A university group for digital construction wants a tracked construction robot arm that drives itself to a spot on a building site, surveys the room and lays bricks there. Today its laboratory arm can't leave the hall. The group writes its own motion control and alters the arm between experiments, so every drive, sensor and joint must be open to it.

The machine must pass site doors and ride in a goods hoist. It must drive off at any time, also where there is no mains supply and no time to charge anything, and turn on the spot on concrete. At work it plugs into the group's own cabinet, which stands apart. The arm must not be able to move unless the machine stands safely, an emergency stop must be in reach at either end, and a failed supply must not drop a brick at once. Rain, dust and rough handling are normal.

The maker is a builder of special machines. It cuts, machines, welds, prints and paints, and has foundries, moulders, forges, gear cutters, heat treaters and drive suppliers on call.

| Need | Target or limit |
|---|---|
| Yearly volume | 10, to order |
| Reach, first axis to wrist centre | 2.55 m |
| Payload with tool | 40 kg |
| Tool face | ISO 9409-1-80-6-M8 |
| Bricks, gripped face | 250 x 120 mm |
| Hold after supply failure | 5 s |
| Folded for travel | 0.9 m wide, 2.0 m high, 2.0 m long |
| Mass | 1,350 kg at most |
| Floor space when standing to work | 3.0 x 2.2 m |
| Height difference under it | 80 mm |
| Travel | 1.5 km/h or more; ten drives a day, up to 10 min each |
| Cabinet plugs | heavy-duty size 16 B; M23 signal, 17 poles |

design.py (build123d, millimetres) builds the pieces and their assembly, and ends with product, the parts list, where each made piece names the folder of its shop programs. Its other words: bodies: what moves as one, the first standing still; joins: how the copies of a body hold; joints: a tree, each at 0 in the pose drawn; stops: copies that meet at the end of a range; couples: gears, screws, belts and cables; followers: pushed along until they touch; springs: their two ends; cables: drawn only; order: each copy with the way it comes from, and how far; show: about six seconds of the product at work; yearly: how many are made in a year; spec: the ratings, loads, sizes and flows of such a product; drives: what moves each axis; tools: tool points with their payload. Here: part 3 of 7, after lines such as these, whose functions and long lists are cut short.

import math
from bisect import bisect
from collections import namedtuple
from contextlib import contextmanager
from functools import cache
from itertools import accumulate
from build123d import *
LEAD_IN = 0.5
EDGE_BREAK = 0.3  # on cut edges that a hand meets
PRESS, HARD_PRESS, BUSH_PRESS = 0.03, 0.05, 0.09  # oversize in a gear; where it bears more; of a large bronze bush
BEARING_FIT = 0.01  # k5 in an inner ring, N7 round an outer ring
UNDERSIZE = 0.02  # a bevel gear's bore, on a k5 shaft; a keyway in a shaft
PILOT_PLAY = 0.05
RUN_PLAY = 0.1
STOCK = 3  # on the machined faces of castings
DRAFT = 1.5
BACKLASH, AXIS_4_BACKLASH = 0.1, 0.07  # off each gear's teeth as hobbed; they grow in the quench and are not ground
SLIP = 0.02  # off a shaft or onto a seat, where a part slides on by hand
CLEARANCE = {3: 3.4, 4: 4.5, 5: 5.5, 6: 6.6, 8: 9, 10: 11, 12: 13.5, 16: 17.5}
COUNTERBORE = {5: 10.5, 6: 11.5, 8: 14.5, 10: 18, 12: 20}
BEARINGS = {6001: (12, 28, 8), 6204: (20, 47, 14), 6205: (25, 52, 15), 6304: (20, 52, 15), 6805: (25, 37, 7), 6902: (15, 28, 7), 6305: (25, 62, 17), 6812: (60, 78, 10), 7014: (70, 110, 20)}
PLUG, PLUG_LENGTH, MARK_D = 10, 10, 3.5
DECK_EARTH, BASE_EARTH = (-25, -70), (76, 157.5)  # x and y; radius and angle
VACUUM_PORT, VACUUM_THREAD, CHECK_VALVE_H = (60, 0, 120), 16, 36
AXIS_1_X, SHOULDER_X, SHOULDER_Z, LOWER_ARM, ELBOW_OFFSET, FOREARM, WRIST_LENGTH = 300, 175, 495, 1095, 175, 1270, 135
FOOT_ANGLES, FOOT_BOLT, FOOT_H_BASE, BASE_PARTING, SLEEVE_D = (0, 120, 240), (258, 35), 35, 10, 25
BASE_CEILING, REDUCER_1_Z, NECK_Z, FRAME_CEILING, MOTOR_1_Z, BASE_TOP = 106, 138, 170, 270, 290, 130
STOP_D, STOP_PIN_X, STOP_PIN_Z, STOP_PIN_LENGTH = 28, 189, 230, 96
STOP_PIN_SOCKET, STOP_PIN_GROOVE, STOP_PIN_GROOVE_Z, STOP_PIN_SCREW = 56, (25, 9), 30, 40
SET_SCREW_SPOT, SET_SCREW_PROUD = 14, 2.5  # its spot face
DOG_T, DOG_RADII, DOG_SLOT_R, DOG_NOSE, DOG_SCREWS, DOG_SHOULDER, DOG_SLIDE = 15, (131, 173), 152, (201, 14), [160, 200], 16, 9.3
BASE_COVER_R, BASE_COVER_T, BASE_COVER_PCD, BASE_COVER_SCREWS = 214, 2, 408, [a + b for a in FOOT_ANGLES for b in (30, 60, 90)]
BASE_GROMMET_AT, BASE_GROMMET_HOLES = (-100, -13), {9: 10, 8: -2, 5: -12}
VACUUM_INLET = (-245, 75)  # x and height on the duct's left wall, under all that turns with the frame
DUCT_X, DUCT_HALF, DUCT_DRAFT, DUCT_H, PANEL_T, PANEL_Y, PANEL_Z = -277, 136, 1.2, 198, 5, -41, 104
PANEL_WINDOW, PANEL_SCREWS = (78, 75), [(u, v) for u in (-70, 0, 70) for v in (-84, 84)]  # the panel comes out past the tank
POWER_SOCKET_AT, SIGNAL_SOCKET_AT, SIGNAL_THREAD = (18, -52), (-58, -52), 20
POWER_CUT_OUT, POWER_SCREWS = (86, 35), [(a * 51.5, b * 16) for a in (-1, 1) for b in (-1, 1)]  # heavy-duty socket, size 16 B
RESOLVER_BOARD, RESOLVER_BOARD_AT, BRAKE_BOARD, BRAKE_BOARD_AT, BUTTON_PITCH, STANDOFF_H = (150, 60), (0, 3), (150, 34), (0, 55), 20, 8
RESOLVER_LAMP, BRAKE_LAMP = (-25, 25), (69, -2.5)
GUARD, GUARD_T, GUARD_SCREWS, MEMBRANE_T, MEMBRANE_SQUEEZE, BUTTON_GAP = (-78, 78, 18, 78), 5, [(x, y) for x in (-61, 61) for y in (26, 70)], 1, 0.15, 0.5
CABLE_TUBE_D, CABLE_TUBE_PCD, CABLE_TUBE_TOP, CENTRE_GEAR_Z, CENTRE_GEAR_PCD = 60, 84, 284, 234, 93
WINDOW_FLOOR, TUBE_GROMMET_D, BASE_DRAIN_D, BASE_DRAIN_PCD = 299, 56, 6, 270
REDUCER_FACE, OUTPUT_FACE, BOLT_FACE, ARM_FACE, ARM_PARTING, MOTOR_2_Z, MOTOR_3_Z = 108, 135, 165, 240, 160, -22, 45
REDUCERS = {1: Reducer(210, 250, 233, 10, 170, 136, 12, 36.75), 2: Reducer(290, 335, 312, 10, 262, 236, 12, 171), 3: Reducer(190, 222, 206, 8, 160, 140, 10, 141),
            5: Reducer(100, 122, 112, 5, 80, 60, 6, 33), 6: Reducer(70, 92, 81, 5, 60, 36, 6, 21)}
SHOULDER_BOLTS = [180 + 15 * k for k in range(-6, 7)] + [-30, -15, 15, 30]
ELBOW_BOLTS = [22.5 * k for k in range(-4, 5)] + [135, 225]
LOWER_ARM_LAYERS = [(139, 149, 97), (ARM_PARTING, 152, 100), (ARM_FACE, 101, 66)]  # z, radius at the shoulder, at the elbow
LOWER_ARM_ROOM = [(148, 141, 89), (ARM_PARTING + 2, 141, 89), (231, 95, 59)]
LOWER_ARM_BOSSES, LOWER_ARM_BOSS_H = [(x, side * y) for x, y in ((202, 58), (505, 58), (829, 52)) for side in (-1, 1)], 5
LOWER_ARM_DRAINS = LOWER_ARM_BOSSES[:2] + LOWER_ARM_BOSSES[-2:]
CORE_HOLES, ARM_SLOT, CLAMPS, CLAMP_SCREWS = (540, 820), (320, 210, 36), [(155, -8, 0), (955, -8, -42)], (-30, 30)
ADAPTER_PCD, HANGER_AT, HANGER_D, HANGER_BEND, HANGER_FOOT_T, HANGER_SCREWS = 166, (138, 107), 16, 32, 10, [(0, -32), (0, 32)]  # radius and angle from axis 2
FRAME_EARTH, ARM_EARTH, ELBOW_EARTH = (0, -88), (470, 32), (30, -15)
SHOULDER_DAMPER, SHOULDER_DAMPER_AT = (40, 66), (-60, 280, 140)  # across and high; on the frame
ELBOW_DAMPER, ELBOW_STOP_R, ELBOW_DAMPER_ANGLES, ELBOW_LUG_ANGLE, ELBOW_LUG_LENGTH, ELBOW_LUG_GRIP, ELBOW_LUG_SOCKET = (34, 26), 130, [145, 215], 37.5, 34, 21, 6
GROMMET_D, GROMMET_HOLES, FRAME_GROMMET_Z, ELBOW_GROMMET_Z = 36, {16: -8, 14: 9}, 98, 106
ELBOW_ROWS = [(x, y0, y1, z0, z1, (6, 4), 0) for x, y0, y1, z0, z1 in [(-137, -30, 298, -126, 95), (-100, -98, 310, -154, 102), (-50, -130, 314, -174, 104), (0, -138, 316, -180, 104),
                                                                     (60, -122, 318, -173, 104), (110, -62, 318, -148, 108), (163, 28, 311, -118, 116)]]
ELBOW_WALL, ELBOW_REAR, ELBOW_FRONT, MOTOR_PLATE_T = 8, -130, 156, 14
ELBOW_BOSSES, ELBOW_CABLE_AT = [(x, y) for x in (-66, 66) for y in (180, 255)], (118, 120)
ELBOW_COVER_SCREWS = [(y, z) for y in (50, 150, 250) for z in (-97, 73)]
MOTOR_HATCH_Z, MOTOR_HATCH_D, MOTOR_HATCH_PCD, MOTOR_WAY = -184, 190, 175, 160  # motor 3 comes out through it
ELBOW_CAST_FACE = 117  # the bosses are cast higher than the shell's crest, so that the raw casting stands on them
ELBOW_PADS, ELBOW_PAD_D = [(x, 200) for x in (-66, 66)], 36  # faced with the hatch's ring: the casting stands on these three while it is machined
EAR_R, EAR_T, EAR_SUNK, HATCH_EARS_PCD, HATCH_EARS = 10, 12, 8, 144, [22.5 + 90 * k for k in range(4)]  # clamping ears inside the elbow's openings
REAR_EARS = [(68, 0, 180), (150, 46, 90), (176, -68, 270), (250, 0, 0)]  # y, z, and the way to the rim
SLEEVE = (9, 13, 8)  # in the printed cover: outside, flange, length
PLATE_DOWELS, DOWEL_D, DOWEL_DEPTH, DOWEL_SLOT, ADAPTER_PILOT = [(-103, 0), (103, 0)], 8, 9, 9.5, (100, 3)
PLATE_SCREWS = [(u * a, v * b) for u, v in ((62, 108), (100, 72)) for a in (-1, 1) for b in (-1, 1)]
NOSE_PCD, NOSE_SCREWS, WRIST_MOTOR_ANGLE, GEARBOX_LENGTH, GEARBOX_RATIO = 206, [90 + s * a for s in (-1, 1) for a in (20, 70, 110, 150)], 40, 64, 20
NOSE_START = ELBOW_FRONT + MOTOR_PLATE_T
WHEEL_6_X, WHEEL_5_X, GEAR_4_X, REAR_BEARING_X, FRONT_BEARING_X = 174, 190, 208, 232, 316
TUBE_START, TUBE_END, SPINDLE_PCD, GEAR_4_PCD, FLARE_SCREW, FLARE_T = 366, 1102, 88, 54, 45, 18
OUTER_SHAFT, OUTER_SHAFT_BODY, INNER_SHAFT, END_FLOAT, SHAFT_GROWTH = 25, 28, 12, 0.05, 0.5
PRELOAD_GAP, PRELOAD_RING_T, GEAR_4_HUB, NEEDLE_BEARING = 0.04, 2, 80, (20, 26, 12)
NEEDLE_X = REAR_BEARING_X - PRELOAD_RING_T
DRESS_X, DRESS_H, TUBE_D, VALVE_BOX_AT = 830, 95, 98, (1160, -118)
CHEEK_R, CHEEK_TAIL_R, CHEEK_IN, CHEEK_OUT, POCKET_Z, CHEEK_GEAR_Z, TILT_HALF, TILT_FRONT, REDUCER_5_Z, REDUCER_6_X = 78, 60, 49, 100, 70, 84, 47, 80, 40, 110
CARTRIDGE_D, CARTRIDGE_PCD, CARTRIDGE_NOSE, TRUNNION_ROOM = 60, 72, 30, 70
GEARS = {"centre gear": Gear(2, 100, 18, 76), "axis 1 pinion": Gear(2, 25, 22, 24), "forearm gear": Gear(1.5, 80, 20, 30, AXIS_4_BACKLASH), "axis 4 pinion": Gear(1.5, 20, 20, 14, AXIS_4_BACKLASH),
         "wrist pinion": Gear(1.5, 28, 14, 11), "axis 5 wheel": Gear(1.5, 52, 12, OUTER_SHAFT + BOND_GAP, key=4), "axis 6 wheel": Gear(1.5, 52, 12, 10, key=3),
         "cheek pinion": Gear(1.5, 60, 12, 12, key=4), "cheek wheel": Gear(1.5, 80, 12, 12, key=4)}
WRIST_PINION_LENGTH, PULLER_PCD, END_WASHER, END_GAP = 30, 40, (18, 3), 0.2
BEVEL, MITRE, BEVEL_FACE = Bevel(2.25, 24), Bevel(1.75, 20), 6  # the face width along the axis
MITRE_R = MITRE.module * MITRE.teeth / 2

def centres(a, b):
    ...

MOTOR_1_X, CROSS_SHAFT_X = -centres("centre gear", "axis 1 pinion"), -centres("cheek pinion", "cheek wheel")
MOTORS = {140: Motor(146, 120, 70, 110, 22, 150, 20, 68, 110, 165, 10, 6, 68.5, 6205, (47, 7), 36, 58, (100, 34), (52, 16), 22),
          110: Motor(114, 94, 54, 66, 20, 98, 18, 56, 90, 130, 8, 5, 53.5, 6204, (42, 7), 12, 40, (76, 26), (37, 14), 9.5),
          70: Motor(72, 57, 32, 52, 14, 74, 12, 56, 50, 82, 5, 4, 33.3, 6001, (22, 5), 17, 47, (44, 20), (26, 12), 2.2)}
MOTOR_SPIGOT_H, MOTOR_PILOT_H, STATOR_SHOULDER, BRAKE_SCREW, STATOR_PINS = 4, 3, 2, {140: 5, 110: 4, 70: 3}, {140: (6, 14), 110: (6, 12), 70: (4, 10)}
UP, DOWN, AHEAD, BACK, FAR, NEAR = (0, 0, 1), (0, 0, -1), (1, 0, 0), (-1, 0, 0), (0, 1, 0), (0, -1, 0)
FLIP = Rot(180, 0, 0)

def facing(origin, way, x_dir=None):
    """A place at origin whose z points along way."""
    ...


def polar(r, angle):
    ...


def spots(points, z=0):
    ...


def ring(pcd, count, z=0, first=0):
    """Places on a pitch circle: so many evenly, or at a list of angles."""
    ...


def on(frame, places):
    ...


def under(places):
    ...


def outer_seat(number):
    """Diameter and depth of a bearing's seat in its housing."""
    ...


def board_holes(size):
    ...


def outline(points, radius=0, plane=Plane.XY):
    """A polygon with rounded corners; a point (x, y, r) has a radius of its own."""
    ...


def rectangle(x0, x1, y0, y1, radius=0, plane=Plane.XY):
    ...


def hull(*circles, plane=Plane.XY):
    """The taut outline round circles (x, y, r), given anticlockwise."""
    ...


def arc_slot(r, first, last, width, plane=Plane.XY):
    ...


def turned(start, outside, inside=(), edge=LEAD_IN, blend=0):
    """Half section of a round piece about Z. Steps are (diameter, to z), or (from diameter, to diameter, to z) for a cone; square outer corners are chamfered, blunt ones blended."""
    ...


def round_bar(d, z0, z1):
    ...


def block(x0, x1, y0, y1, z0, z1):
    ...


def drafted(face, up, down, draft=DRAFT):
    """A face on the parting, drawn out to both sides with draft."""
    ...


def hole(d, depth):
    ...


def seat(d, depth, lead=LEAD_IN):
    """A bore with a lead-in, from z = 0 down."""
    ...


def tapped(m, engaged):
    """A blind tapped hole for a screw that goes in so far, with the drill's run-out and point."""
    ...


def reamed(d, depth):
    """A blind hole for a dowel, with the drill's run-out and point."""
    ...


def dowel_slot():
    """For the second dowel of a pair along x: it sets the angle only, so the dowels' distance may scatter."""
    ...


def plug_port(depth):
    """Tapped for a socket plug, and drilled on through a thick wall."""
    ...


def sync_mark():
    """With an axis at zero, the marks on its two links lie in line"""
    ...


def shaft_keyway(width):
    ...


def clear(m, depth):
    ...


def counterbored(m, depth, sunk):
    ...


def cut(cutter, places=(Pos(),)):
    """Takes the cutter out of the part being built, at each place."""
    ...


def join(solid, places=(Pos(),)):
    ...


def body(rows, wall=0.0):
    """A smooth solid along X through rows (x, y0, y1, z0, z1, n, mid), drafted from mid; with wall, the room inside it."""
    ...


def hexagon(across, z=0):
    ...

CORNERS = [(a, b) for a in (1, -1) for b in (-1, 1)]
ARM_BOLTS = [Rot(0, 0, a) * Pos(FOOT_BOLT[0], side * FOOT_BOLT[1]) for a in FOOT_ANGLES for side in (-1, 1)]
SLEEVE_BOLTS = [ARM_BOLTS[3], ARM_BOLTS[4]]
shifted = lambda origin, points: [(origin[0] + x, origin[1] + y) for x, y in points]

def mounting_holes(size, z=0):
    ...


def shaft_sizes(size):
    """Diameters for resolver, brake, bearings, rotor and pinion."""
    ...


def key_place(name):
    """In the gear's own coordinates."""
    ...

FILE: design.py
def bevel_gap(gear, share):
    """A tooth gap on the back cone, that share of the way from the apex to the heel. The flanks are those of the equivalent spur gear."""
    m, heel = gear.module, gear.module * gear.teeth / 2
    pitch_r = heel * math.sqrt(2)
    base = pitch_r * math.cos(math.radians(20))
    involute = lambda r: math.sqrt(max(r * r / base / base - 1, 0)) - math.acos(min(base / r, 1))
    half = lambda r: math.sqrt(2) * ((math.pi * m / 2 + BACKLASH / 2) / 2 / pitch_r - involute(pitch_r) + involute(r))
    at = lambda r, side: Vector(r * math.cos(half(r)), side * r * math.sin(half(r)), 2 * pitch_r - r) * (share / math.sqrt(2))
    levels = [pitch_r + k * m for k in (-1.25, -0.7, -0.35, 0, 0.4, 0.8, 1.3)]
    return Wire.make_polygon([at(r, -1) for r in levels] + [at(r, 1) for r in levels[::-1]])


def make_bevel_gear(gear, back, bore):
    """A straight mitre gear of 20 degrees, with its apex at the origin and a tooth gap on +x."""
    heel, step = gear.module * gear.teeth / 2, gear.module / math.sqrt(2)
    toe = 1 - BEVEL_FACE / heel
    tip, root = Vector(heel + step, heel - step), Vector(heel - 1.5 * step, heel + 1.5 * step)
    hub, inside = min(bore / 2 + 4, root.X), (bore - UNDERSIZE) / 2
    with BuildPart() as part:
        revolve(outline([(inside, root.Y * toe), root * toe, tip * toe, tip, root, (hub, root.Y), (hub, back), (inside + LEAD_IN, back), (inside, back - LEAD_IN)], plane=Plane.XZ), Axis.Z)
        cut(Solid.make_loft([bevel_gap(gear, toe - 0.05), bevel_gap(gear, 1.05)], ruled=True), [Rot(0, 0, 360 * k / gear.teeth) for k in range(gear.teeth)])
    return part.part


# ================================================================ reducers: z = 0 is the output face, the body lies at -z
REDUCER_FLANGES = {1: (-32, -14), 2: (-27, -12), 3: (-27, -12), 5: (-38, -30), 6: (-30, -20)}  # z of the case flange's faces
REDUCER_ENDS = {1: (-70, -6), 2: (-120, -8), 3: (-75, -8), 5: (-38, -10), 6: (-60, -6)}
REDUCER_WALL = {1: 4, 2: 8, 3: 15, 6: 4}
REDUCER_INPUT_D, REDUCER_INPUT_END = {1: 84, 2: 40, 3: 32, 5: 15, 6: 12}, {2: 25, 3: 25, 5: 6, 6: 22}
ANVIL_WAY = 14  # through the middle of reducer 6: a pin backs its input while the mitre gear is pressed on, and the tool flange then shuts it
CASE_SCREWS = {1: 12, 2: 12, 3: 12, 5: 8, 6: 6}
OUTPUT_SCREWS = {1: 8, 2: SHOULDER_BOLTS, 3: ELBOW_BOLTS, 5: 8, 6: 6}


def case_holes(axis, z):
    return ring(REDUCERS[axis].case_pcd, CASE_SCREWS[axis], z, 180 / CASE_SCREWS[axis])


def output_holes(axis, z=0):
    return ring(REDUCERS[axis].output_pcd, OUTPUT_SCREWS[axis], z)


ADAPTER_HOLES = under(ring(ADAPTER_PCD, 6, REDUCER_ENDS[3][0]))
REDUCER_3_PORTS = [Rot(0, 0, a) * facing((REDUCERS[3].flange / 2, 0, sum(REDUCER_FLANGES[3]) / 2), AHEAD) for a in (90, 270)]  # grease inlet and outlet


def make_reducer_case(axis):
    r, (low, high), (back, front) = REDUCERS[axis], REDUCER_FLANGES[axis], REDUCER_ENDS[axis]
    spigot, neck, bore = r.spigot - PILOT_PLAY, r.output + (r.spigot - r.output) * 0.8, r.output + RUN_PLAY
    outside = {2: [(r.spigot - 18, low - 40), (spigot, low), (r.flange, high), (neck, front)], 5: [(r.flange, high), (spigot, front)]}.get(axis, [(spigot, low), (r.flange, high), (neck, front)])
    race = [(bore, high - 6), (r.output + 5, high + RUN_PLAY), (bore, front)]
    with BuildPart() as part:
        revolve(turned(back, outside, race if axis == 5 else [(REDUCER_INPUT_D[axis] + RUN_PLAY, back + REDUCER_WALL[axis]), *race]), Axis.Z)
        cut(clear(r.case_screw, high - low), case_holes(axis, high))
        if axis == 3:
            cut(hole(6, 13), ADAPTER_HOLES)
            cut(seat(ADAPTER_PILOT[0], ADAPTER_PILOT[1] + 1), [Pos(0, 0, back) * FLIP])
            cut(plug_port((r.flange - r.output) / 2 + 1), REDUCER_3_PORTS)
    return part.part


def make_reducer_output(axis):
    r, high, back = REDUCERS[axis], REDUCER_FLANGES[axis][1], REDUCER_ENDS[axis][0] + (0 if axis == 5 else REDUCER_WALL[axis] + 0.2)
    input_bore = REDUCER_INPUT_D[axis] + RUN_PLAY
    with BuildPart() as part:
        revolve(turned(back, [(r.output, high - 6 + RUN_PLAY), (r.output + 4, high), (r.output, 0)], [(input_bore, -32), (CABLE_TUBE_D + 4, 0)] if axis == 1 else [(input_bore, -REDUCER_INPUT_END[axis]), (ANVIL_WAY if axis == 6 else 0, 0)]), Axis.Z)
        if axis > 4:
            cut(round_bar(input_bore + 5, -REDUCER_INPUT_END[axis] - 5 - 2 * RUN_PLAY, -REDUCER_INPUT_END[axis]))
        if axis == 5:
            cut(counterbored(r.output_screw, -back, 8), under(output_holes(axis, back)))
        else:
            cut(hole(r.output_screw, 2 * r.output_screw + 2), output_holes(axis))
    return part.part


SLEEVE_TOP, INPUT_5_END = CENTRE_GEAR_Z - REDUCER_1_Z, REDUCER_5_Z - CHEEK_GEAR_Z - GEARS["cheek wheel"].width + END_GAP


def make_reducer_input(axis):
    d, end = REDUCER_INPUT_D[axis], -REDUCER_INPUT_END.get(axis, 0) - RUN_PLAY
    with BuildPart() as part:
        if axis == 1:  # a hollow sun with a flange for the centre gear
            revolve(turned(-SLEEVE_TOP - 6, [(GEARS["centre gear"].bore - PILOT_PLAY, -SLEEVE_TOP), (108, 14 - SLEEVE_TOP), (d, -32.2)], [(CABLE_TUBE_D + 4, -32.2)]), Axis.Z)
            cut(hole(6, 14), under(ring(CENTRE_GEAR_PCD, 6, -SLEEVE_TOP)))
        elif axis in (2, 3):  # an input pinion, pressed onto the motor's shaft
            size, face = {2: (140, MOTOR_2_Z), 3: (110, MOTOR_3_Z)}[axis]
            z = face - OUTPUT_FACE
            revolve(turned(z + MOTORS[size].shoulder, [(d, -26)], [(shaft_sizes(size)[4], z + MOTORS[size].tip + 1), (0, -26)]), Axis.Z)
        elif axis == 5:  # with a keyed seat for the cheek wheel
            gear = GEARS["cheek wheel"]
            revolve(turned(INPUT_5_END, [(gear.bore - SLIP, REDUCER_5_Z - CHEEK_GEAR_Z), (d, end - 5), (d + 5, end)], edge=0), Axis.Z)
            cut(shaft_keyway(gear.key), [Pos(0, 0, REDUCER_5_Z - CHEEK_GEAR_Z) * FLIP * key_place("cheek wheel")])
            cut(hole(4, 10), [Pos(0, 0, INPUT_5_END) * FLIP])
        else:
            revolve(turned(MITRE_R - BEVEL_FACE - REDUCER_6_X, [(d + BEARING_FIT, CARTRIDGE_NOSE - REDUCER_6_X), (d, end - 5), (d + 5, end)], edge=0), Axis.Z)
    return part.part


GEARBOX_NOSE = GEAR_4_X - ELBOW_FRONT - 4


def make_gearbox_case():
    m = MOTORS[70]
    with BuildPart() as part:
        extrude(rectangle(-35, 35, -35, 35, 5), -GEARBOX_LENGTH)
        revolve(turned(-1, [(m.spigot - SLIP, MOTOR_PLATE_T - 2), (34, GEARBOX_NOSE)]), Axis.Z)
        revolve(turned(-GEARBOX_LENGTH, [(m.spigot, MOTOR_SPIGOT_H - GEARBOX_LENGTH + 1), (24 + RUN_PLAY, -16), (48 + RUN_PLAY, -4), (17 + RUN_PLAY, GEARBOX_NOSE)], edge=0), Axis.Z, mode=Mode.SUBTRACT)
        cut(clear(m.screw, GEARBOX_LENGTH), mounting_holes(70))
    return part.part


def make_gearbox_output():
    with BuildPart() as part:
        revolve(turned(-15.9, [(48, -4.1), (17, GEARBOX_NOSE + 4), (GEARS["axis 4 pinion"].bore + HARD_PRESS, GEARBOX_NOSE + 4 + GEARS["axis 4 pinion"].width)]), Axis.Z)
    return part.part


def make_gearbox_sun():
    m = MOTORS[70]
    with BuildPart() as part:
        revolve(turned(m.shoulder, [(24, GEARBOX_LENGTH - 16.1)], [(shaft_sizes(70)[4], m.tip), (0, GEARBOX_LENGTH - 16.1)]), Axis.Z)
    return part.part


# ================================================================ arm base
PANEL = facing((DUCT_X, PANEL_Y, PANEL_Z), BACK, NEAR)
BASE_EARTH_PLACE = Rot(0, 0, BASE_EARTH[1]) * Pos(BASE_EARTH[0], 0, BASE_CEILING) * FLIP
STOP_LUG_HOLES, DOG_HOLES = ring(320, [-120, -60, 60, 120], BASE_TOP), ring(2 * DOG_SLOT_R, DOG_SCREWS, BASE_TOP)
DOG_PLAY = 0.15
DOG_END = math.degrees(DOG_PLAY / DOG_SLOT_R)
BASE_COVER_HOLES = under(ring(BASE_COVER_PCD, BASE_COVER_SCREWS, BASE_PARTING))
VACUUM_INLET_PLACE = Pos(VACUUM_INLET[0], DUCT_HALF, BASE_PARTING) * Rot(DUCT_DRAFT, 0, 0) * facing((0, 0, VACUUM_INLET[1] - BASE_PARTING), FAR)


@cache
def base_casting():
    """The outside with its stock, and the core."""
    parting = Plane.XY.offset(BASE_PARTING)
    pad = drafted(rectangle(190, 296, -58, 58, 16, parting), FOOT_H_BASE + STOCK - BASE_PARTING, BASE_PARTING + STOCK)
    rib = Solid.make_loft([rectangle(190, 290, -14, 14, 6, Plane.XY.offset(30)).outer_wire(), rectangle(180, 206, -9, 9, 5, Plane.XY.offset(108)).outer_wire()], ruled=True)
    with BuildPart() as outside:
        revolve(outline([(0, BASE_PARTING), (217, BASE_PARTING), (214, 78, 90), (198, BASE_TOP, 18), (100, BASE_TOP, 4), (96, REDUCER_1_Z + 4 + STOCK), (0, REDUCER_1_Z + 4 + STOCK)], plane=Plane.XZ), Axis.Z)
        extrude(rectangle(DUCT_X - 5.5, -204, -DUCT_HALF, DUCT_HALF, 6, parting), DUCT_H - BASE_PARTING, taper=DUCT_DRAFT)
        extrude(rectangle(-240, -110, 4 - DUCT_HALF, DUCT_HALF - 4, 10, parting), 108, taper=DRAFT)
        join(pad, [Rot(0, 0, a) for a in FOOT_ANGLES])
        join(rib, [Rot(0, 0, a) for a in FOOT_ANGLES])
    with BuildPart() as core:
        revolve(outline([(0, -40), (186, -40), (190, BASE_PARTING), (196, 30, 20), (194, 76, 40), (182, 108, 12), (92, 108), (86, BASE_CEILING - STOCK), (0, BASE_CEILING - STOCK)], plane=Plane.XZ), Axis.Z)
        extrude(rectangle(-110, 110, 30, 102, 10, Plane.YZ.offset(-260)), 130)
        for y1, x0 in ((111, DUCT_X + 12), (PANEL_Y + PANEL_WINDOW[0], -300)):  # the boards' room and its window
            extrude(rectangle(PANEL_Y - PANEL_WINDOW[0], y1, PANEL_Z - PANEL_WINDOW[1], PANEL_Z + PANEL_WINDOW[1], 8, Plane.YZ.offset(x0)), -224 - x0)
    return outside.part, core.part


def make_base():
    outside, core = base_casting()
    r = REDUCERS[1]
    with BuildPart() as part:
        add(outside)
        add(core, mode=Mode.SUBTRACT)
        cut(hole(700, 10))  # soles
        cut(block(DUCT_X - 20, DUCT_X, -150, 150, 0, 220))
        cut(round_bar(210, REDUCER_1_Z + 4, 160))
        cut(seat(r.output + PILOT_PLAY, 4), [Pos(0, 0, REDUCER_1_Z + 4)])
        cut(round_bar(180, 90, BASE_CEILING))
        cut(round_bar(CABLE_TUBE_D + RUN_PLAY, 90, 160))
        cut(clear(r.output_screw, 40), output_holes(1, REDUCER_1_Z))
        cut(tapped(6, 12), [*under(ring(CABLE_TUBE_PCD, 3, BASE_CEILING)), BASE_EARTH_PLACE])
        cut(clear(16, 50), [p * Pos(0, 0, 45) for p in ARM_BOLTS])
        cut(round_bar(34, FOOT_H_BASE, 60), ARM_BOLTS)
        cut(seat(SLEEVE_D, 10), under(SLEEVE_BOLTS))
        cut(hole(10, 30), STOP_LUG_HOLES)  # for lugs that narrow the range of axis 1
        cut(hole(12, 30), DOG_HOLES)
        cut(tapped(6, 11), on(PANEL, spots(PANEL_SCREWS)))
        cut(tapped(5, 10), BASE_COVER_HOLES)
        cut(hole(VACUUM_THREAD, 28), [VACUUM_INLET_PLACE])
        cut(sync_mark(), [Pos(0, -145, BASE_TOP)])
    return part.part


def make_base_cover():
    """Bedded in sealant, it shuts the base from below. Its drains lie over the opening in the deck, one between each two feet"""
    with BuildPart() as part:
        with BuildSketch():
            Circle(BASE_COVER_R)
            with PolarLocations(0, len(FOOT_ANGLES)):
                add(rectangle(189.5, 300, -58.5, 58.5, 16), mode=Mode.SUBTRACT)
        extrude(amount=-BASE_COVER_T)
        cut(hole(GROMMET_D, BASE_COVER_T), spots([BASE_GROMMET_AT]))
        cut(clear(5, BASE_COVER_T), ring(BASE_COVER_PCD, BASE_COVER_SCREWS))
        cut(hole(BASE_DRAIN_D, BASE_COVER_T), ring(BASE_DRAIN_PCD, len(FOOT_ANGLES), first=60))
    return part.part

def make_stop_dog():
    """The frame's stop pin pushes it to the end of its slots, so that axis 1 reaches 180 degrees both ways and stops within a degree more"""
    (inner, outer), (nose_r, nose_half), reach = DOG_RADII, DOG_NOSE, DOG_SCREWS[1] - 180 + DOG_SLIDE + 7
    with BuildPart() as part:
        with BuildSketch() as plan:
            Circle(outer)
            Circle(inner, mode=Mode.SUBTRACT)
            add(outline([(0, 0), polar(250, 180 - reach), polar(250, 180 + reach)]), mode=Mode.INTERSECT)
            add(rectangle(-nose_r, 5 - outer, -nose_half, nose_half))
            fillet(plan.vertices().filter_by(lambda v: abs(v.Y) > 1), 2)
            for angle in DOG_SCREWS:
                add(arc_slot(DOG_SLOT_R, angle - DOG_SLIDE + DOG_END, angle + DOG_SLIDE - DOG_END, DOG_SHOULDER + 2 * DOG_PLAY), mode=Mode.SUBTRACT)
        extrude(amount=DOG_T)
    return part.part


def make_vacuum_inlet():
    """A bulkhead union: the pump's hose outside, a 12 mm tube inside."""
    with BuildPart() as part:
        revolve(turned(-24, [(14, -19), (VACUUM_THREAD, 0), (15, 30)], [(9, 30)]), Axis.Z)
        extrude(hexagon(22) - Face(Wire.make_circle(4.5)), 8)
    return part.part


def make_guide_sleeve():
    with BuildPart() as part:
        revolve(turned(-6, [(SLEEVE_D - PILOT_PLAY, 9)], [(17, 9)]), Axis.Z)
    return part.part


def make_cable_tube():
    with BuildPart() as part:
        revolve(turned(-6, [(100, 0), (CABLE_TUBE_D, CABLE_TUBE_TOP - BASE_CEILING)], [(CABLE_TUBE_D - 8, CABLE_TUBE_TOP - BASE_CEILING)], edge=1), Axis.Z)
        cut(clear(6, 6), ring(CABLE_TUBE_PCD, 3))
    return part.part


BRAKE_BUTTONS = [(BUTTON_PITCH * (k - 2.5), 6) for k in range(6)]
BUTTON_SPOTS, LAMP_SPOTS = shifted(BRAKE_BOARD_AT, BRAKE_BUTTONS), shifted(RESOLVER_BOARD_AT, [RESOLVER_LAMP]) + shifted(BRAKE_BOARD_AT, [BRAKE_LAMP])
BOARD_POSTS = shifted(RESOLVER_BOARD_AT, board_holes(RESOLVER_BOARD)) + shifted(BRAKE_BOARD_AT, board_holes(BRAKE_BOARD))


def make_connector_panel():
    with BuildPart() as part:
        with BuildSketch():
            RectangleRounded(178, 186, 8)
            with Locations(POWER_SOCKET_AT):
                Rectangle(*POWER_CUT_OUT, mode=Mode.SUBTRACT)
        extrude(amount=PANEL_T)
        cut(clear(6, PANEL_T), spots(PANEL_SCREWS, PANEL_T))
        cut(hole(3, PANEL_T), spots(BOARD_POSTS, PANEL_T))
        cut(hole(4, PANEL_T), spots(shifted(POWER_SOCKET_AT, POWER_SCREWS) + GUARD_SCREWS, PANEL_T))
        cut(hole(9, PANEL_T), spots(BUTTON_SPOTS, PANEL_T))
        cut(hole(6, PANEL_T), spots(LAMP_SPOTS, PANEL_T))
        cut(hole(SIGNAL_THREAD, PANEL_T), spots([SIGNAL_SOCKET_AT], PANEL_T))
    return part.part


def make_button_membrane():
    """Seals the holes of the brake buttons and the lamps, which are pressed and seen through it"""
    with BuildPart() as part:
        extrude(rectangle(*GUARD, 4), MEMBRANE_T)
        cut(clear(4, MEMBRANE_T), spots(GUARD_SCREWS, MEMBRANE_T))
    return part.part


def make_button_guard():
    """Squeezes the membrane; each button lies at the bottom of a well"""
    with BuildPart() as part:
        extrude(rectangle(*GUARD, 4), GUARD_T)
        cut(clear(4, GUARD_T), spots(GUARD_SCREWS, GUARD_T))
        cut(hole(14, GUARD_T), spots(BUTTON_SPOTS, GUARD_T))
        cut(hole(6, GUARD_T), spots(LAMP_SPOTS, GUARD_T))
    return part.part


def make_power_socket():
    with BuildPart() as part:
        extrude(rectangle(-56.5, 56.5, -21.5, 21.5, 4), 5)
        extrude(rectangle(-46.5, 46.5, -21, 21, 5), 29)
        extrude(rectangle(-42, 42, -17, 17, 2), -PANEL_T)
        extrude(rectangle(-42, 42, -17, 17, 2, Plane.XY.offset(14)), 15, mode=Mode.SUBTRACT)
        cut(clear(4, 5), spots(POWER_SCREWS, 5))
    return part.part


def make_standoff():
    with BuildPart() as part:
        extrude(hexagon(5.5), STANDOFF_H)
        add(hole(3, 4.5))
        cut(round_bar(3, 2, STANDOFF_H))
    return part.part


def board(size):
    with BuildPart() as part:
        extrude(rectangle(-size[0] / 2, size[0] / 2, -size[1] / 2, size[1] / 2), 1.6)
        cut(hole(3.2, 1.6), spots(board_holes(size), 1.6))
    return part.part


def make_resolver_board():
    return board(RESOLVER_BOARD)


def make_brake_board():
    return board(BRAKE_BOARD)


# ================================================================ turning frame: x forward, y up from the arm's foot, z toward the lower arm
UPRIGHT = facing((0, 0, 0), FAR, AHEAD)  # z up in the frame's coordinates
SHOULDER = Pos(SHOULDER_X, SHOULDER_Z)
FRAME_R, SEAL_1 = 178, (CABLE_TUBE_D, 80, 8)
FRAME_NECK = [(222, 70, 208, -30, 36), (244, 10, 232, -62, 84), (290, -44, 266, -74, 102), (345, -42, 298, -56, 104), (420, -24, 326, -30, 104), (500, 10, 330, -18, 98)]  # y, x0, x1, z0, z1
FRAME_WINDOW, FRAME_WINDOW_END, HARNESS_AT = [(-34, WINDOW_FLOOR), (128, WINDOW_FLOOR), (-6, 428)], [(-4, WINDOW_FLOOR), (128, WINDOW_FLOOR), (16, 406)], (42, 326)
FRAME_POCKET = [(60, WINDOW_FLOOR), (246, WINDOW_FLOOR), (272, 356), (175, 332), (60, 350)]
STOP_PIN_PLACE = UPRIGHT * Pos(STOP_PIN_X, 0, STOP_PIN_Z)
STOP_PIN_SCREW_PLACE = STOP_PIN_PLACE * facing((STOP_PIN_GROOVE[0] / 2 + STOP_PIN_SCREW, 0, STOP_PIN_GROOVE_Z), AHEAD)
SET_SCREW_FACE = STOP_PIN_SCREW_PLACE * Pos(0, 0, -SET_SCREW_PROUD)
GREASE_PORTS = {1: on(UPRIGHT, spots([(-30, -88), (-30, 88)], MOTOR_1_Z - 2)), 2: on(SHOULDER, under(ring(248, [20, 160], MOTOR_2_Z - STOCK)))}  # inlet and outlet of reducers 1 and 2
FRAME_EARTH_PLACE, SHOULDER_DAMPER_PLACE = SHOULDER * Pos(*FRAME_EARTH, MOTOR_2_Z) * Rot(0, 180, 0), facing(SHOULDER_DAMPER_AT, FAR)


@cache
def frame_casting():
    far, near = MOTOR_2_Z - STOCK, REDUCER_FACE + STOCK
    with BuildPart() as outside:
        revolve(outline([(0, NECK_Z - 7), (135, NECK_Z - STOCK), (135, 198, 14), (176, 218, 16), (176, 284, 22), (0, MOTOR_1_Z + 3)]), Axis.Y)
        add(drafted(rectangle(-204, 40, 224, MOTOR_1_Z + 5, 12), 78, 78))
        add(Rot(0, 0, 90) * body([(y, -x1, -x0, z0, z1, 4, 0) for y, x0, x1, z0, z1 in FRAME_NECK]))
        join(Solid.revolve(outline([(0, far), (FRAME_R - 0.7, far, 16), (FRAME_R, 0), (FRAME_R - 3, near), (0, near)], plane=Plane.XZ), 360, Axis.Z), [SHOULDER])
        add(drafted(hull((SHOULDER_X - 8, SHOULDER_Z + FRAME_R - 12, 22), (SHOULDER_X - 30, SHOULDER_Z + 150, 20), (SHOULDER_X + 20, SHOULDER_Z + 150, 20)), 96, 12))  # lifting boss
    with BuildPart() as drum:
        revolve(outline([(0, 110), (101, 110), (101, 208, 10), (157, 230, 10), (157, FRAME_CEILING - STOCK, 12), (0, FRAME_CEILING - STOCK)]), Axis.Y)
    with BuildPart() as shoulder:
        join(Solid.revolve(outline([(0, far - 45), (46, far - 45), (51, 6), (139, 6, 12), (142, near + 5), (138, near + 45), (0, near + 45)], plane=Plane.XZ), 360, Axis.Z), [SHOULDER])
    with BuildPart() as cable_room:
        loft([outline(corners, 14, Plane.XY.offset(z)) for corners, z in ((FRAME_WINDOW, -120), (FRAME_WINDOW, 35), (FRAME_WINDOW_END, 82))], ruled=True)
        extrude(outline(FRAME_POCKET, 8, Plane.XY.offset(-30)), 96)
        join(round_bar(TUBE_GROMMET_D + 10, WINDOW_FLOOR, WINDOW_FLOOR + 18), [UPRIGHT])  # room for the grommet's head
    return outside.part, drum.part, shoulder.part, cable_room.part


FRAME_GROMMET, ELBOW_GROMMET = Pos(*HARNESS_AT, FRAME_GROMMET_Z), Pos(*ELBOW_CABLE_AT, ELBOW_GROMMET_Z) * Rot(0, 0, -90)
HANGER_FOOT = SHOULDER * Rot(0, 0, HANGER_AT[1]) * Pos(HANGER_AT[0], 0, MOTOR_2_Z - STOCK) * FLIP


def grommet_seat(depth):
    """A hole with a spot face."""
    return Solid.revolve(turned(-depth, [(GROMMET_D, 0), (GROMMET_D + 8, 10)], edge=0), 360, Axis.Z)


def motor_pad():
    return rectangle(-92, 75, -90, 90, 11)


def make_frame():
    outside, *cores = frame_casting()
    motor_1 = UPRIGHT * Pos(MOTOR_1_X, 0, MOTOR_1_Z)
    with BuildPart() as part:
        add(outside)
        add(cores, mode=Mode.SUBTRACT)
        cut(grommet_seat(20), [FRAME_GROMMET])
        cut(round_bar(300, 150, NECK_Z), [UPRIGHT])
        cut(seat(REDUCERS[1].spigot, 40), [UPRIGHT * Pos(0, 0, NECK_Z) * FLIP])
        cut(tapped(10, 17), on(UPRIGHT, under(case_holes(1, NECK_Z))))
        cut(round_bar(100, 255, FRAME_CEILING), [UPRIGHT])
        cut(seat(SEAL_1[1], SEAL_1[2]), [UPRIGHT * Pos(0, 0, FRAME_CEILING) * FLIP])
        cut(round_bar(CABLE_TUBE_D + 4, 260, CABLE_TUBE_TOP + 3), [UPRIGHT])
        cut(round_bar(TUBE_GROMMET_D, 260, WINDOW_FLOOR + 2), [UPRIGHT])
        extrude(motor_1 * motor_pad(), 40, mode=Mode.SUBTRACT)
        cut(seat(MOTORS[140].spigot + PILOT_PLAY, 8), [motor_1])
        cut(hole(62, 36), [motor_1])
        cut(tapped(10, 13), on(motor_1, mounting_holes(140)))
        cut(hole(STOP_D + 8, 30), [STOP_PIN_PLACE])
        cut(seat(STOP_D, STOP_PIN_SOCKET), [STOP_PIN_PLACE * FLIP])
        cut(round_bar(SET_SCREW_SPOT, 0, 15), [SET_SCREW_FACE])
        cut(hole(8, STOP_PIN_SCREW + 2), [STOP_PIN_SCREW_PLACE])
        cut(round_bar(SHOULDER_DAMPER[0] + 2, 0, 20), [SHOULDER_DAMPER_PLACE])
        cut(hole(10, 18), [SHOULDER_DAMPER_PLACE])
        cut(round_bar(2 * FRAME_R + 2, REDUCER_FACE, 130), [SHOULDER])
        cut(seat(REDUCERS[2].spigot, 42), [SHOULDER * Pos(0, 0, REDUCER_FACE)])
        cut(tapped(10, 20), on(SHOULDER, case_holes(2, REDUCER_FACE)))
        cut(round_bar(216, -60, MOTOR_2_Z), [SHOULDER])
        cut(seat(MOTORS[140].spigot + PILOT_PLAY, 40), [SHOULDER * Pos(0, 0, MOTOR_2_Z) * FLIP])
        cut(tapped(10, 13), on(SHOULDER, under(mounting_holes(140, MOTOR_2_Z))))
        cut(round_bar(10, -33, 2), GREASE_PORTS[1] + GREASE_PORTS[2])
        cut(tapped(10, 15), on(HANGER_FOOT, spots(HANGER_SCREWS)))
        cut(tapped(6, 9), [FRAME_EARTH_PLACE])
        cut(sync_mark(), [Pos(0, NECK_Z + 10, 135), SHOULDER * Pos(171, 0, REDUCER_FACE)])
    return part.part


def make_grease_plug():
    with BuildPart() as part:
        revolve(turned(-PLUG_LENGTH, [(PLUG, 0)]), Axis.Z)
        extrude(hexagon(5), -5, mode=Mode.SUBTRACT)
    return part.part


def make_blanking_plug():
    return make_grease_plug()


def make_stop_pin():
    """z = 0 is the mouth of its socket, which takes the moment; a set screw in the groove only keeps it in. It bears the drive's 1.8 kN m, bends at 2.7 in a crash at speed, and is then renewed."""
    (floor, width), middle = STOP_PIN_GROOVE, STOP_PIN_GROOVE_Z
    with BuildPart() as part:
        revolve(turned(-STOP_PIN_LENGTH, [(STOP_D - PILOT_PLAY, STOP_PIN_SOCKET)], edge=1), Axis.Z)
        revolve(turned(middle - width / 2, [(STOP_D, middle + width / 2)], [(floor, middle + width / 2)], edge=0), Axis.Z, mode=Mode.SUBTRACT)
    return part.part


def make_stop_lug():
    """On the elbow, where its screw draws it into a socket; it meets a damper of the lower arm 4 degrees past each end of axis 3"""
    with BuildPart() as part:
        revolve(turned(-ELBOW_LUG_LENGTH, [(STOP_D - PILOT_PLAY, 0)], [(COUNTERBORE[12], -ELBOW_LUG_GRIP), (CLEARANCE[12], 0)], edge=1), Axis.Z)
    return part.part


HANGER_PATH = [(0, 0, -HANGER_FOOT_T), (0, 0, -50), (-220, 196, -50), (-220, 196, -270), (-220, 251, -270)]


def make_hanger_foot():
    with BuildPart() as part:
        extrude(rectangle(-16, 16, -46, 46, 8), HANGER_FOOT_T)
        cut(clear(10, HANGER_FOOT_T), spots(HANGER_SCREWS, HANGER_FOOT_T))
    return part.part


def make_hose_hanger():
    with BuildPart() as part:
        with BuildLine() as path:
            FilletPolyline(*HANGER_PATH, radius=HANGER_BEND)
        with BuildSketch(Plane(origin=HANGER_PATH[0], z_dir=DOWN)):
            Circle(HANGER_D / 2)
        sweep(path=path.line)
    return part.part


# ================================================================ lower arm: x from axis 2 to axis 3
AT_ELBOW = Pos(LOWER_ARM, 0)
PAD_FACE = OUTPUT_FACE - 4
ELBOW_DAMPER_PLACES, ARM_EARTH_PLACE = on(AT_ELBOW, under(ring(2 * ELBOW_STOP_R, ELBOW_DAMPER_ANGLES, LOWER_ARM_LAYERS[0][0]))), Pos(*ARM_EARTH, ARM_FACE)


def tapering(layers):
    return Solid.make_loft([hull((0, 0, a), (LOWER_ARM, 0, b), plane=Plane.XY.offset(z)).outer_wire() for z, a, b in layers], ruled=True)


def cone(d0, d1, z0, z1):
    return Solid.make_cone(d0 / 2, d1 / 2, z1 - z0, Plane.XY.offset(z0))


@cache
def lower_arm_casting():
    inner_face, (x, length, width), floor = LOWER_ARM_LAYERS[0][0], ARM_SLOT, Plane.XY.offset(BOLT_FACE + STOCK)
    r2, r3 = REDUCERS[2].output_pcd / 2, REDUCERS[3].output_pcd / 2
    with BuildPart() as outside:
        add(tapering(LOWER_ARM_LAYERS))
        fillet(outside.edges().group_by(Axis.Z)[-1], 16)
        fillet(outside.edges().group_by(Axis.Z)[0], 5)
        add(cone(280, 284, PAD_FACE - STOCK, inner_face + 1))
        join(cone(178, 182, PAD_FACE - STOCK, inner_face + 1), [AT_ELBOW])
        join(cone(30, 24, ARM_FACE - 1, ARM_FACE + LOWER_ARM_BOSS_H), spots(LOWER_ARM_BOSSES))
        for groove in (arc_slot(r2, 90, 270, 24, floor), AT_ELBOW * arc_slot(r3, -90, 90, 22, floor), AT_ELBOW * arc_slot(r3 + 8, -90, 90, 36, floor.offset(18))):  # where the screws' heads lie
            extrude(groove, 80, taper=-DRAFT, mode=Mode.SUBTRACT)
    with BuildPart() as core:
        add(tapering(LOWER_ARM_ROOM))
        add(block(25, LOWER_ARM - 22, -200, 200, 100, 300), mode=Mode.INTERSECT)
        cut(cone(310, 290, 140, BOLT_FACE + STOCK))
        cut(cone(210, 190, 140, BOLT_FACE + STOCK), [AT_ELBOW])
        cut(cone(30, 38, -21, -1), ELBOW_DAMPER_PLACES)
        revolve(turned(96, [(166, 170, BOLT_FACE + STOCK + 1), (190, 184, 230)], edge=0), Axis.Z)
        join(Solid.revolve(turned(96, [(76, 80, BOLT_FACE + STOCK + 1), (100, 96, 230)], edge=0), 360, Axis.Z), [AT_ELBOW])
        join(cone(86, 90, 105, 155), spots([(u, 0) for u in CORE_HOLES]))
        extrude(hull((x - length / 2, 0, width / 2), (x + length / 2, 0, width / 2), plane=Plane.XY.offset(225)), 45, taper=2)
        for first in (-30, 15):  # windows over the screws that lie inside
            extrude(arc_slot(r2, first, first + 15, 34, floor.offset(12)), 80, taper=1)
        join(cone(26, 23, BOLT_FACE + 15, 262), on(AT_ELBOW, ring(2 * r3, ELBOW_BOLTS[-2:])))
    return outside.part, core.part


def make_lower_arm():
    outside, core = lower_arm_casting()
    with BuildPart() as part:
        add(outside)
        add(core, mode=Mode.SUBTRACT)
        cut(block(-200, LOWER_ARM + 200, -200, 200, 100, PAD_FACE))
        cut(seat(REDUCERS[2].output + PILOT_PLAY, 4), [Pos(0, 0, PAD_FACE) * FLIP])
        cut(seat(REDUCERS[3].output + PILOT_PLAY, 4), [AT_ELBOW * Pos(0, 0, PAD_FACE) * FLIP])
        cut(round_bar(COUNTERBORE[12] + 1, 0, 2 * STOCK), output_holes(2, BOLT_FACE))
        cut(round_bar(COUNTERBORE[10] + 1, 0, 2 * STOCK), on(AT_ELBOW, output_holes(3, BOLT_FACE)))
        cut(clear(12, 40), output_holes(2, BOLT_FACE))
        cut(clear(10, 40), on(AT_ELBOW, output_holes(3, BOLT_FACE)))
        cut(hole(8, 16), spots(LOWER_ARM_BOSSES, ARM_FACE + LOWER_ARM_BOSS_H))
        cut(hole(7, 20), spots(LOWER_ARM_DRAINS, PAD_FACE + 20))
        cut(hole(6, 10), [ARM_EARTH_PLACE, *(place * Pos(0, v) for place in CLAMP_PLACES for v in CLAMP_SCREWS)])
        cut(tapped(10, 10), ELBOW_DAMPER_PLACES)
        cut(sync_mark(), [facing((0, -150, 150), NEAR), facing((LOWER_ARM, -98, 150), NEAR)])
    return part.part


CLAMP_PLACES = [Pos(x, y, ARM_FACE) * Rot(0, 0, turn) for x, y, turn in CLAMPS]
CLAMP_H = 22


def make_cable_clamp():
    """A bridge over two cables; z runs along them."""
    with BuildPart() as part:
        extrude(outline([(-38, 0), (-17, 0), (-17, 16), (17, 16), (17, 0), (38, 0), (38, 8), (23, 8), (23, CLAMP_H), (-23, CLAMP_H), (-23, 8), (-38, 8)], 2), 6, both=True)
        cut(clear(6, 8), [facing((u, 8, 0), FAR) for u in CLAMP_SCREWS])
    return part.part


def make_motor_adapter():
    m, t = MOTORS[110], OUTPUT_FACE + REDUCER_ENDS[3][0] - MOTOR_3_Z
    with BuildPart() as part:
        revolve(turned(0, [(186, t), (ADAPTER_PILOT[0] - PILOT_PLAY, t + ADAPTER_PILOT[1])], [(m.spigot, MOTOR_SPIGOT_H + 1), (50, t + ADAPTER_PILOT[1])]), Axis.Z)
        cut(hole(m.screw, t), mounting_holes(110, t))
        cut(clear(6, t), ring(ADAPTER_PCD, 6, t))
    return part.part


# ================================================================ elbow housing: x along the forearm, y toward it from axis 3
def across(x):
    """The plane square to the forearm at x, with coordinates (y, z)."""
    return Plane.YZ.offset(x)


def forearm_station(x):
    """On axis 4, z forward and y up."""
    return facing((x, ELBOW_OFFSET, 0), AHEAD, DOWN)


def elbow_openings():
    return hull((76, -26, 15), (190, -64, 15), (246, -64, 15), (246, 64, 15), (190, 64, 15), (76, 26, 15), plane=across(120)), rectangle(40, 262, -82, 58, 25, across(-100))


ELBOW_LUG_PLACE, = ring(2 * ELBOW_STOP_R, [ELBOW_LUG_ANGLE], REDUCER_FACE)
HATCH_EAR_PLACES = [Rot(0, 0, angle) * Pos(HATCH_EARS_PCD / 2, 0, MOTOR_HATCH_Z + EAR_SUNK) for angle in HATCH_EARS]
REAR_EAR_PLACES = [facing((ELBOW_REAR + EAR_SUNK, y, z), AHEAD, FAR) * Rot(0, 0, angle) for y, z, angle in REAR_EARS]
ELBOW_DOWELS = on(forearm_station(ELBOW_FRONT), spots(PLATE_DOWELS))


@cache
def elbow_casting():
    front, rear = elbow_openings()
    with BuildPart() as outside:
        add(body(ELBOW_ROWS))
        add(drafted(rectangle(ELBOW_REAR - 5.5, ELBOW_FRONT + 5.5, -200, 400), 200, 200, 1.2), mode=Mode.INTERSECT)
        revolve(turned(0, [(250, 244, ELBOW_CAST_FACE)], edge=0), Axis.Z)
        join(cone(32, 26, 60, ELBOW_CAST_FACE), spots(ELBOW_BOSSES))
        join(cone(50, 44, -48, STOCK), [ELBOW_LUG_PLACE])
        add(cone(MOTOR_HATCH_D, MOTOR_HATCH_D + 4, MOTOR_HATCH_Z - STOCK, -125))  # the hatch is bedded on it in sealant
        join(cone(ELBOW_PAD_D, ELBOW_PAD_D + 6, MOTOR_HATCH_Z - STOCK, -140), spots(ELBOW_PADS))
    with BuildPart() as core:
        add(body(ELBOW_ROWS, ELBOW_WALL))
        add(block(ELBOW_REAR + 20, ELBOW_FRONT - 20, -200, 400, -200, 200), mode=Mode.INTERSECT)
        cut(round_bar(234, 72, 130))
        cut(round_bar(24, 80, 130), spots(ELBOW_BOSSES))
        cut(round_bar(40, -40, 20), [ELBOW_LUG_PLACE])
        add(round_bar(182, 30, 145))
        add(round_bar(MOTOR_WAY, MOTOR_HATCH_Z - 35, -110))
        extrude(front, 80)
        extrude(rear, -72)
        extrude(rectangle(-50, 312, -142, 108, 30, across(ELBOW_REAR - STOCK)), -25)  # this print forms the rear face, flat and without draft
        cut(Solid.extrude(hull((0, 0, EAR_R), (30, 0, EAR_R + 4)), (0, 0, EAR_T)), HATCH_EAR_PLACES + REAR_EAR_PLACES)
    return outside.part, core.part


def make_elbow_housing():
    outside, core = elbow_casting()
    with BuildPart() as part:
        add(outside)
        add(core, mode=Mode.SUBTRACT)
        cut(block(ELBOW_REAR - 30, ELBOW_REAR, -200, 400, -200, 200))
        cut(block(ELBOW_FRONT, ELBOW_FRONT + 30, -200, 400, -200, 200))
        cut(block(-200, 200, -200, 400, MOTOR_HATCH_Z - 30, MOTOR_HATCH_Z))
        cut(clear(6, EAR_T), under(HATCH_EAR_PLACES + REAR_EAR_PLACES))
        cut(round_bar(248, REDUCER_FACE, 130))
        cut(round_bar(30, REDUCER_FACE, 130), spots(ELBOW_BOSSES))
        cut(seat(REDUCERS[3].spigot, 40), [Pos(0, 0, REDUCER_FACE)])
        cut(tapped(8, 15), case_holes(3, REDUCER_FACE))
        cut(tapped(8, 12), spots(ELBOW_BOSSES, REDUCER_FACE))
        cut(round_bar(48, 0, 20), [ELBOW_LUG_PLACE])
        cut(seat(STOP_D, ELBOW_LUG_SOCKET), [ELBOW_LUG_PLACE])
        cut(tapped(12, 19), [ELBOW_LUG_PLACE * Pos(0, 0, -ELBOW_LUG_SOCKET)])
        cut(sync_mark(), [Pos(117, 0, REDUCER_FACE)])
        cut(grommet_seat(26), [ELBOW_GROMMET])
        cut(tapped(5, 9), under(ring(MOTOR_HATCH_PCD, 6, MOTOR_HATCH_Z)))
        cut(tapped(8, 16), on(forearm_station(ELBOW_FRONT), spots(PLATE_SCREWS)))
        cut(reamed(DOWEL_D, DOWEL_DEPTH), ELBOW_DOWELS[:1])
        extrude(ELBOW_DOWELS[1] * dowel_slot(), -DOWEL_DEPTH, mode=Mode.SUBTRACT)
        cut(tapped(6, 12), [facing((ELBOW_REAR, y, z), BACK) for y, z in ELBOW_COVER_SCREWS])
    return part.part


def make_motor_hatch():
    with BuildPart() as part:
        add(round_bar(MOTOR_HATCH_D, 0, 3))
        cut(clear(5, 3), ring(MOTOR_HATCH_PCD, 6, 3))
    return part.part


ELBOW_COVER_SEATS = [facing((ELBOW_REAR - SLEEVE[2], y, z), BACK) for y, z in ELBOW_COVER_SCREWS]


def make_elbow_cover():
    layers = [(0, 14, 288, -110, 86, 40), (14, 20, 280, -108, 84, 40), (48, 72, 196, -92, 70, 34), (58, 86, 180, -76, 54, 28)]  # depth, y0, y1, z0, z1, corner
    skin = lambda wall: Solid.make_loft([rectangle(y0 + wall, y1 - wall, z0 + wall, z1 - wall, r - wall, across(ELBOW_REAR - min(d, 58 - wall * 0.7))).outer_wire() for d, y0, y1, z0, z1, r in layers], ruled=True)
    with BuildPart() as room:
        add(skin(5))
        cut(round_bar(21, -10, 70), ELBOW_COVER_SEATS)
    with BuildPart() as part:
        add(skin(0))
        add(room.part, mode=Mode.SUBTRACT)
        cut(round_bar(14, 0, 70), ELBOW_COVER_SEATS)
        cut(hole(SLEEVE[0] + 0.4, SLEEVE[2]), ELBOW_COVER_SEATS)
    return part.part


WRIST_MOTOR_PLACES = {4: Pos(0, -centres("forearm gear", "axis 4 pinion")), 5: Pos(*polar(centres("wrist pinion", "axis 5 wheel"), 90 - WRIST_MOTOR_ANGLE)),
                      6: Pos(*polar(centres("wrist pinion", "axis 6 wheel"), 90 + WRIST_MOTOR_ANGLE))}


def motor_plate_outline():
    return rectangle(-113, 113, -135, 130, 50)


ELBOW_EARTH_PLACE, SHAFT_END_ROOM = Pos(ELBOW_EARTH) * Rot(0, 180, 0), (21, 6)


def make_motor_plate():
    """Two dowels pass through it, and locate the gear housing before it and the elbow behind it, each by a hole and a slot. Its bored seats hold the gearbox and the two motors by their spigots."""
    m = MOTORS[70]
    with BuildPart() as part:
        extrude(motor_plate_outline(), MOTOR_PLATE_T)
        for place in WRIST_MOTOR_PLACES.values():
            cut(seat(m.spigot, MOTOR_PLATE_T), [place * FLIP])
            cut(hole(m.screw, MOTOR_PLATE_T), on(place, mounting_holes(70, MOTOR_PLATE_T)))
        cut(hole(*SHAFT_END_ROOM), [Pos(0, 0, MOTOR_PLATE_T)])
        cut(clear(8, MOTOR_PLATE_T), spots(PLATE_SCREWS, MOTOR_PLATE_T))
        cut(hole(DOWEL_D, MOTOR_PLATE_T), spots(PLATE_DOWELS, MOTOR_PLATE_T))
        cut(counterbored(6, MOTOR_PLATE_T, 7), under(ring(NOSE_PCD, NOSE_SCREWS)))
        cut(hole(6, MOTOR_PLATE_T), [ELBOW_EARTH_PLACE])
    return part.part


SEAL_4, SPINDLE_FLANGE_X, SHAFT_BEARING_X = (110, 130, 12), 340, REAR_BEARING_X - 6 + SHAFT_GROWTH
GEAR_HOUSING_PORTS = [Rot(0, 0, angle) * facing((112, 0, 200), AHEAD) for angle in (150, 270)]  # to fill, and to drain
NEEDLE_PLACE, NEEDLE_SEAT = WRIST_MOTOR_PLACES[4] * Pos(0, 0, NEEDLE_X), (NEEDLE_BEARING[1] - PRESS, NEEDLE_BEARING[2] + 1)  # R6, as a drawn cup asks in light metal
NOSE_DOWELS = under(spots(PLATE_DOWELS, NOSE_START))


def make_gear_housing():
    """z is the distance from axis 3."""
    bearing, width = outer_seat(7014)
    nose = TUBE_START - 1
    shoulder = 334
    outside = [(224, 214), (224, 172, 258), (172, 150, shoulder), (148, nose - 10), (148, 140, nose)]
    inside = [(188, NEEDLE_X), (bearing, REAR_BEARING_X + width), (100, FRONT_BEARING_X), (bearing, FRONT_BEARING_X + width + 1), (114, nose - SEAL_4[2]), (SEAL_4[1], nose)]
    with BuildPart() as part:
        revolve(turned(NOSE_START, outside, inside, blend=25), Axis.Z)
        chamfer(part.edges().filter_by(GeomType.CIRCLE).filter_by_position(Axis.Z, shoulder, shoulder).sort_by(SortBy.RADIUS)[-1], EDGE_BREAK)
        cut(tapped(6, 13), under(ring(NOSE_PCD, NOSE_SCREWS, NOSE_START)))
        cut(reamed(DOWEL_D, DOWEL_DEPTH), NOSE_DOWELS[:1])
        extrude(NOSE_DOWELS[1] * dowel_slot(), -DOWEL_DEPTH, mode=Mode.SUBTRACT)
        cut(seat(*NEEDLE_SEAT), [NEEDLE_PLACE * FLIP])
        cut(hole(PLUG, 20), GEAR_HOUSING_PORTS)
        cut(sync_mark(), [facing((0, 74, 346), FAR)])
    return part.part


def make_forearm_spindle():
    """The outer shaft's rear bearing slides in it, as the aluminium tube grows and shrinks."""
    journal, _, width = BEARINGS[7014]
    start = REAR_BEARING_X - 6
    with BuildPart() as part:
        revolve(turned(start, [(journal + BEARING_FIT, FRONT_BEARING_X + width), (80, SPINDLE_FLANGE_X), (SEAL_4[0], TUBE_START), (66 - PILOT_PLAY, TUBE_START + 4)],
                       [(BEARINGS[6805][1] + SLIP, SHAFT_BEARING_X + BEARINGS[6805][2] + SHAFT_GROWTH), (33, TUBE_START + 4)]), Axis.Z)
        cut(tapped(8, 16), under(ring(GEAR_4_PCD, 6, start)))
        cut(counterbored(8, 40, 13), under(ring(SPINDLE_PCD, 6, SPINDLE_FLANGE_X - 4, 30)))
    return part.part


FLARE_HOLES = [(a * FLARE_SCREW, b * FLARE_SCREW) for a, b in CORNERS]
WRIST_PILOT, WRIST_BEARING_LIP = 76, 50  # the tube's lip shuts the shaft's bearing in


@cache
def tube_casting():
    ends = TUBE_START - STOCK, TUBE_END + STOCK
    with BuildPart() as outside:
        revolve(outline([(0, ends[0] - 3), (56, ends[0]), (56, 400), (TUBE_D / 2, 790), (TUBE_D / 2, 1012, 70), (75, 1062, 40), (75, ends[1]), (0, ends[1] + 3)], plane=Plane.XZ), Axis.Z)
    with BuildPart() as core:
        revolve(outline([(0, ends[0] - 50), (30, ends[0] - 48), (30, 392, 10), (47, 410, 10), (41, 790), (41, 1020, 30), (43, 1066, 14), (WRIST_BEARING_LIP / 2, 1090, 10), (WRIST_BEARING_LIP / 2, ends[1] + 48), (0, ends[1] + 50)], plane=Plane.XZ), Axis.Z)
    return outside.part, core.part


def flare_notch(x, y):
    """Room for the head of one of the wrist's screws."""
    return rectangle(1010, TUBE_END - FLARE_T, -12, 12, 5.2, Plane(origin=(math.copysign(FLARE_SCREW - 9, x), y, 0), x_dir=UP, z_dir=(math.copysign(1, x), 0, 0)))


def make_forearm_tube():
    outside, core = tube_casting()
    with BuildPart() as part:
        add(outside)
        add(core, mode=Mode.SUBTRACT)
        add(round_bar(200, TUBE_START, TUBE_END), mode=Mode.INTERSECT)
        cut(seat(66, 5), [Pos(0, 0, TUBE_START) * FLIP])
        cut(seat(WRIST_PILOT, 4 + RUN_PLAY), [Pos(0, 0, TUBE_END)])
        cut(tapped(8, 13), under(ring(SPINDLE_PCD, 6, TUBE_START, 30)))
        for x, y in FLARE_HOLES:
            extrude(flare_notch(x, y), 45, mode=Mode.SUBTRACT)
        cut(clear(10, FLARE_T), spots(FLARE_HOLES, TUBE_END))
        cut(sync_mark(), [facing((56, 0, TUBE_START + 8), AHEAD)])
    return part.part


BEVEL_X = FOREARM + CROSS_SHAFT_X
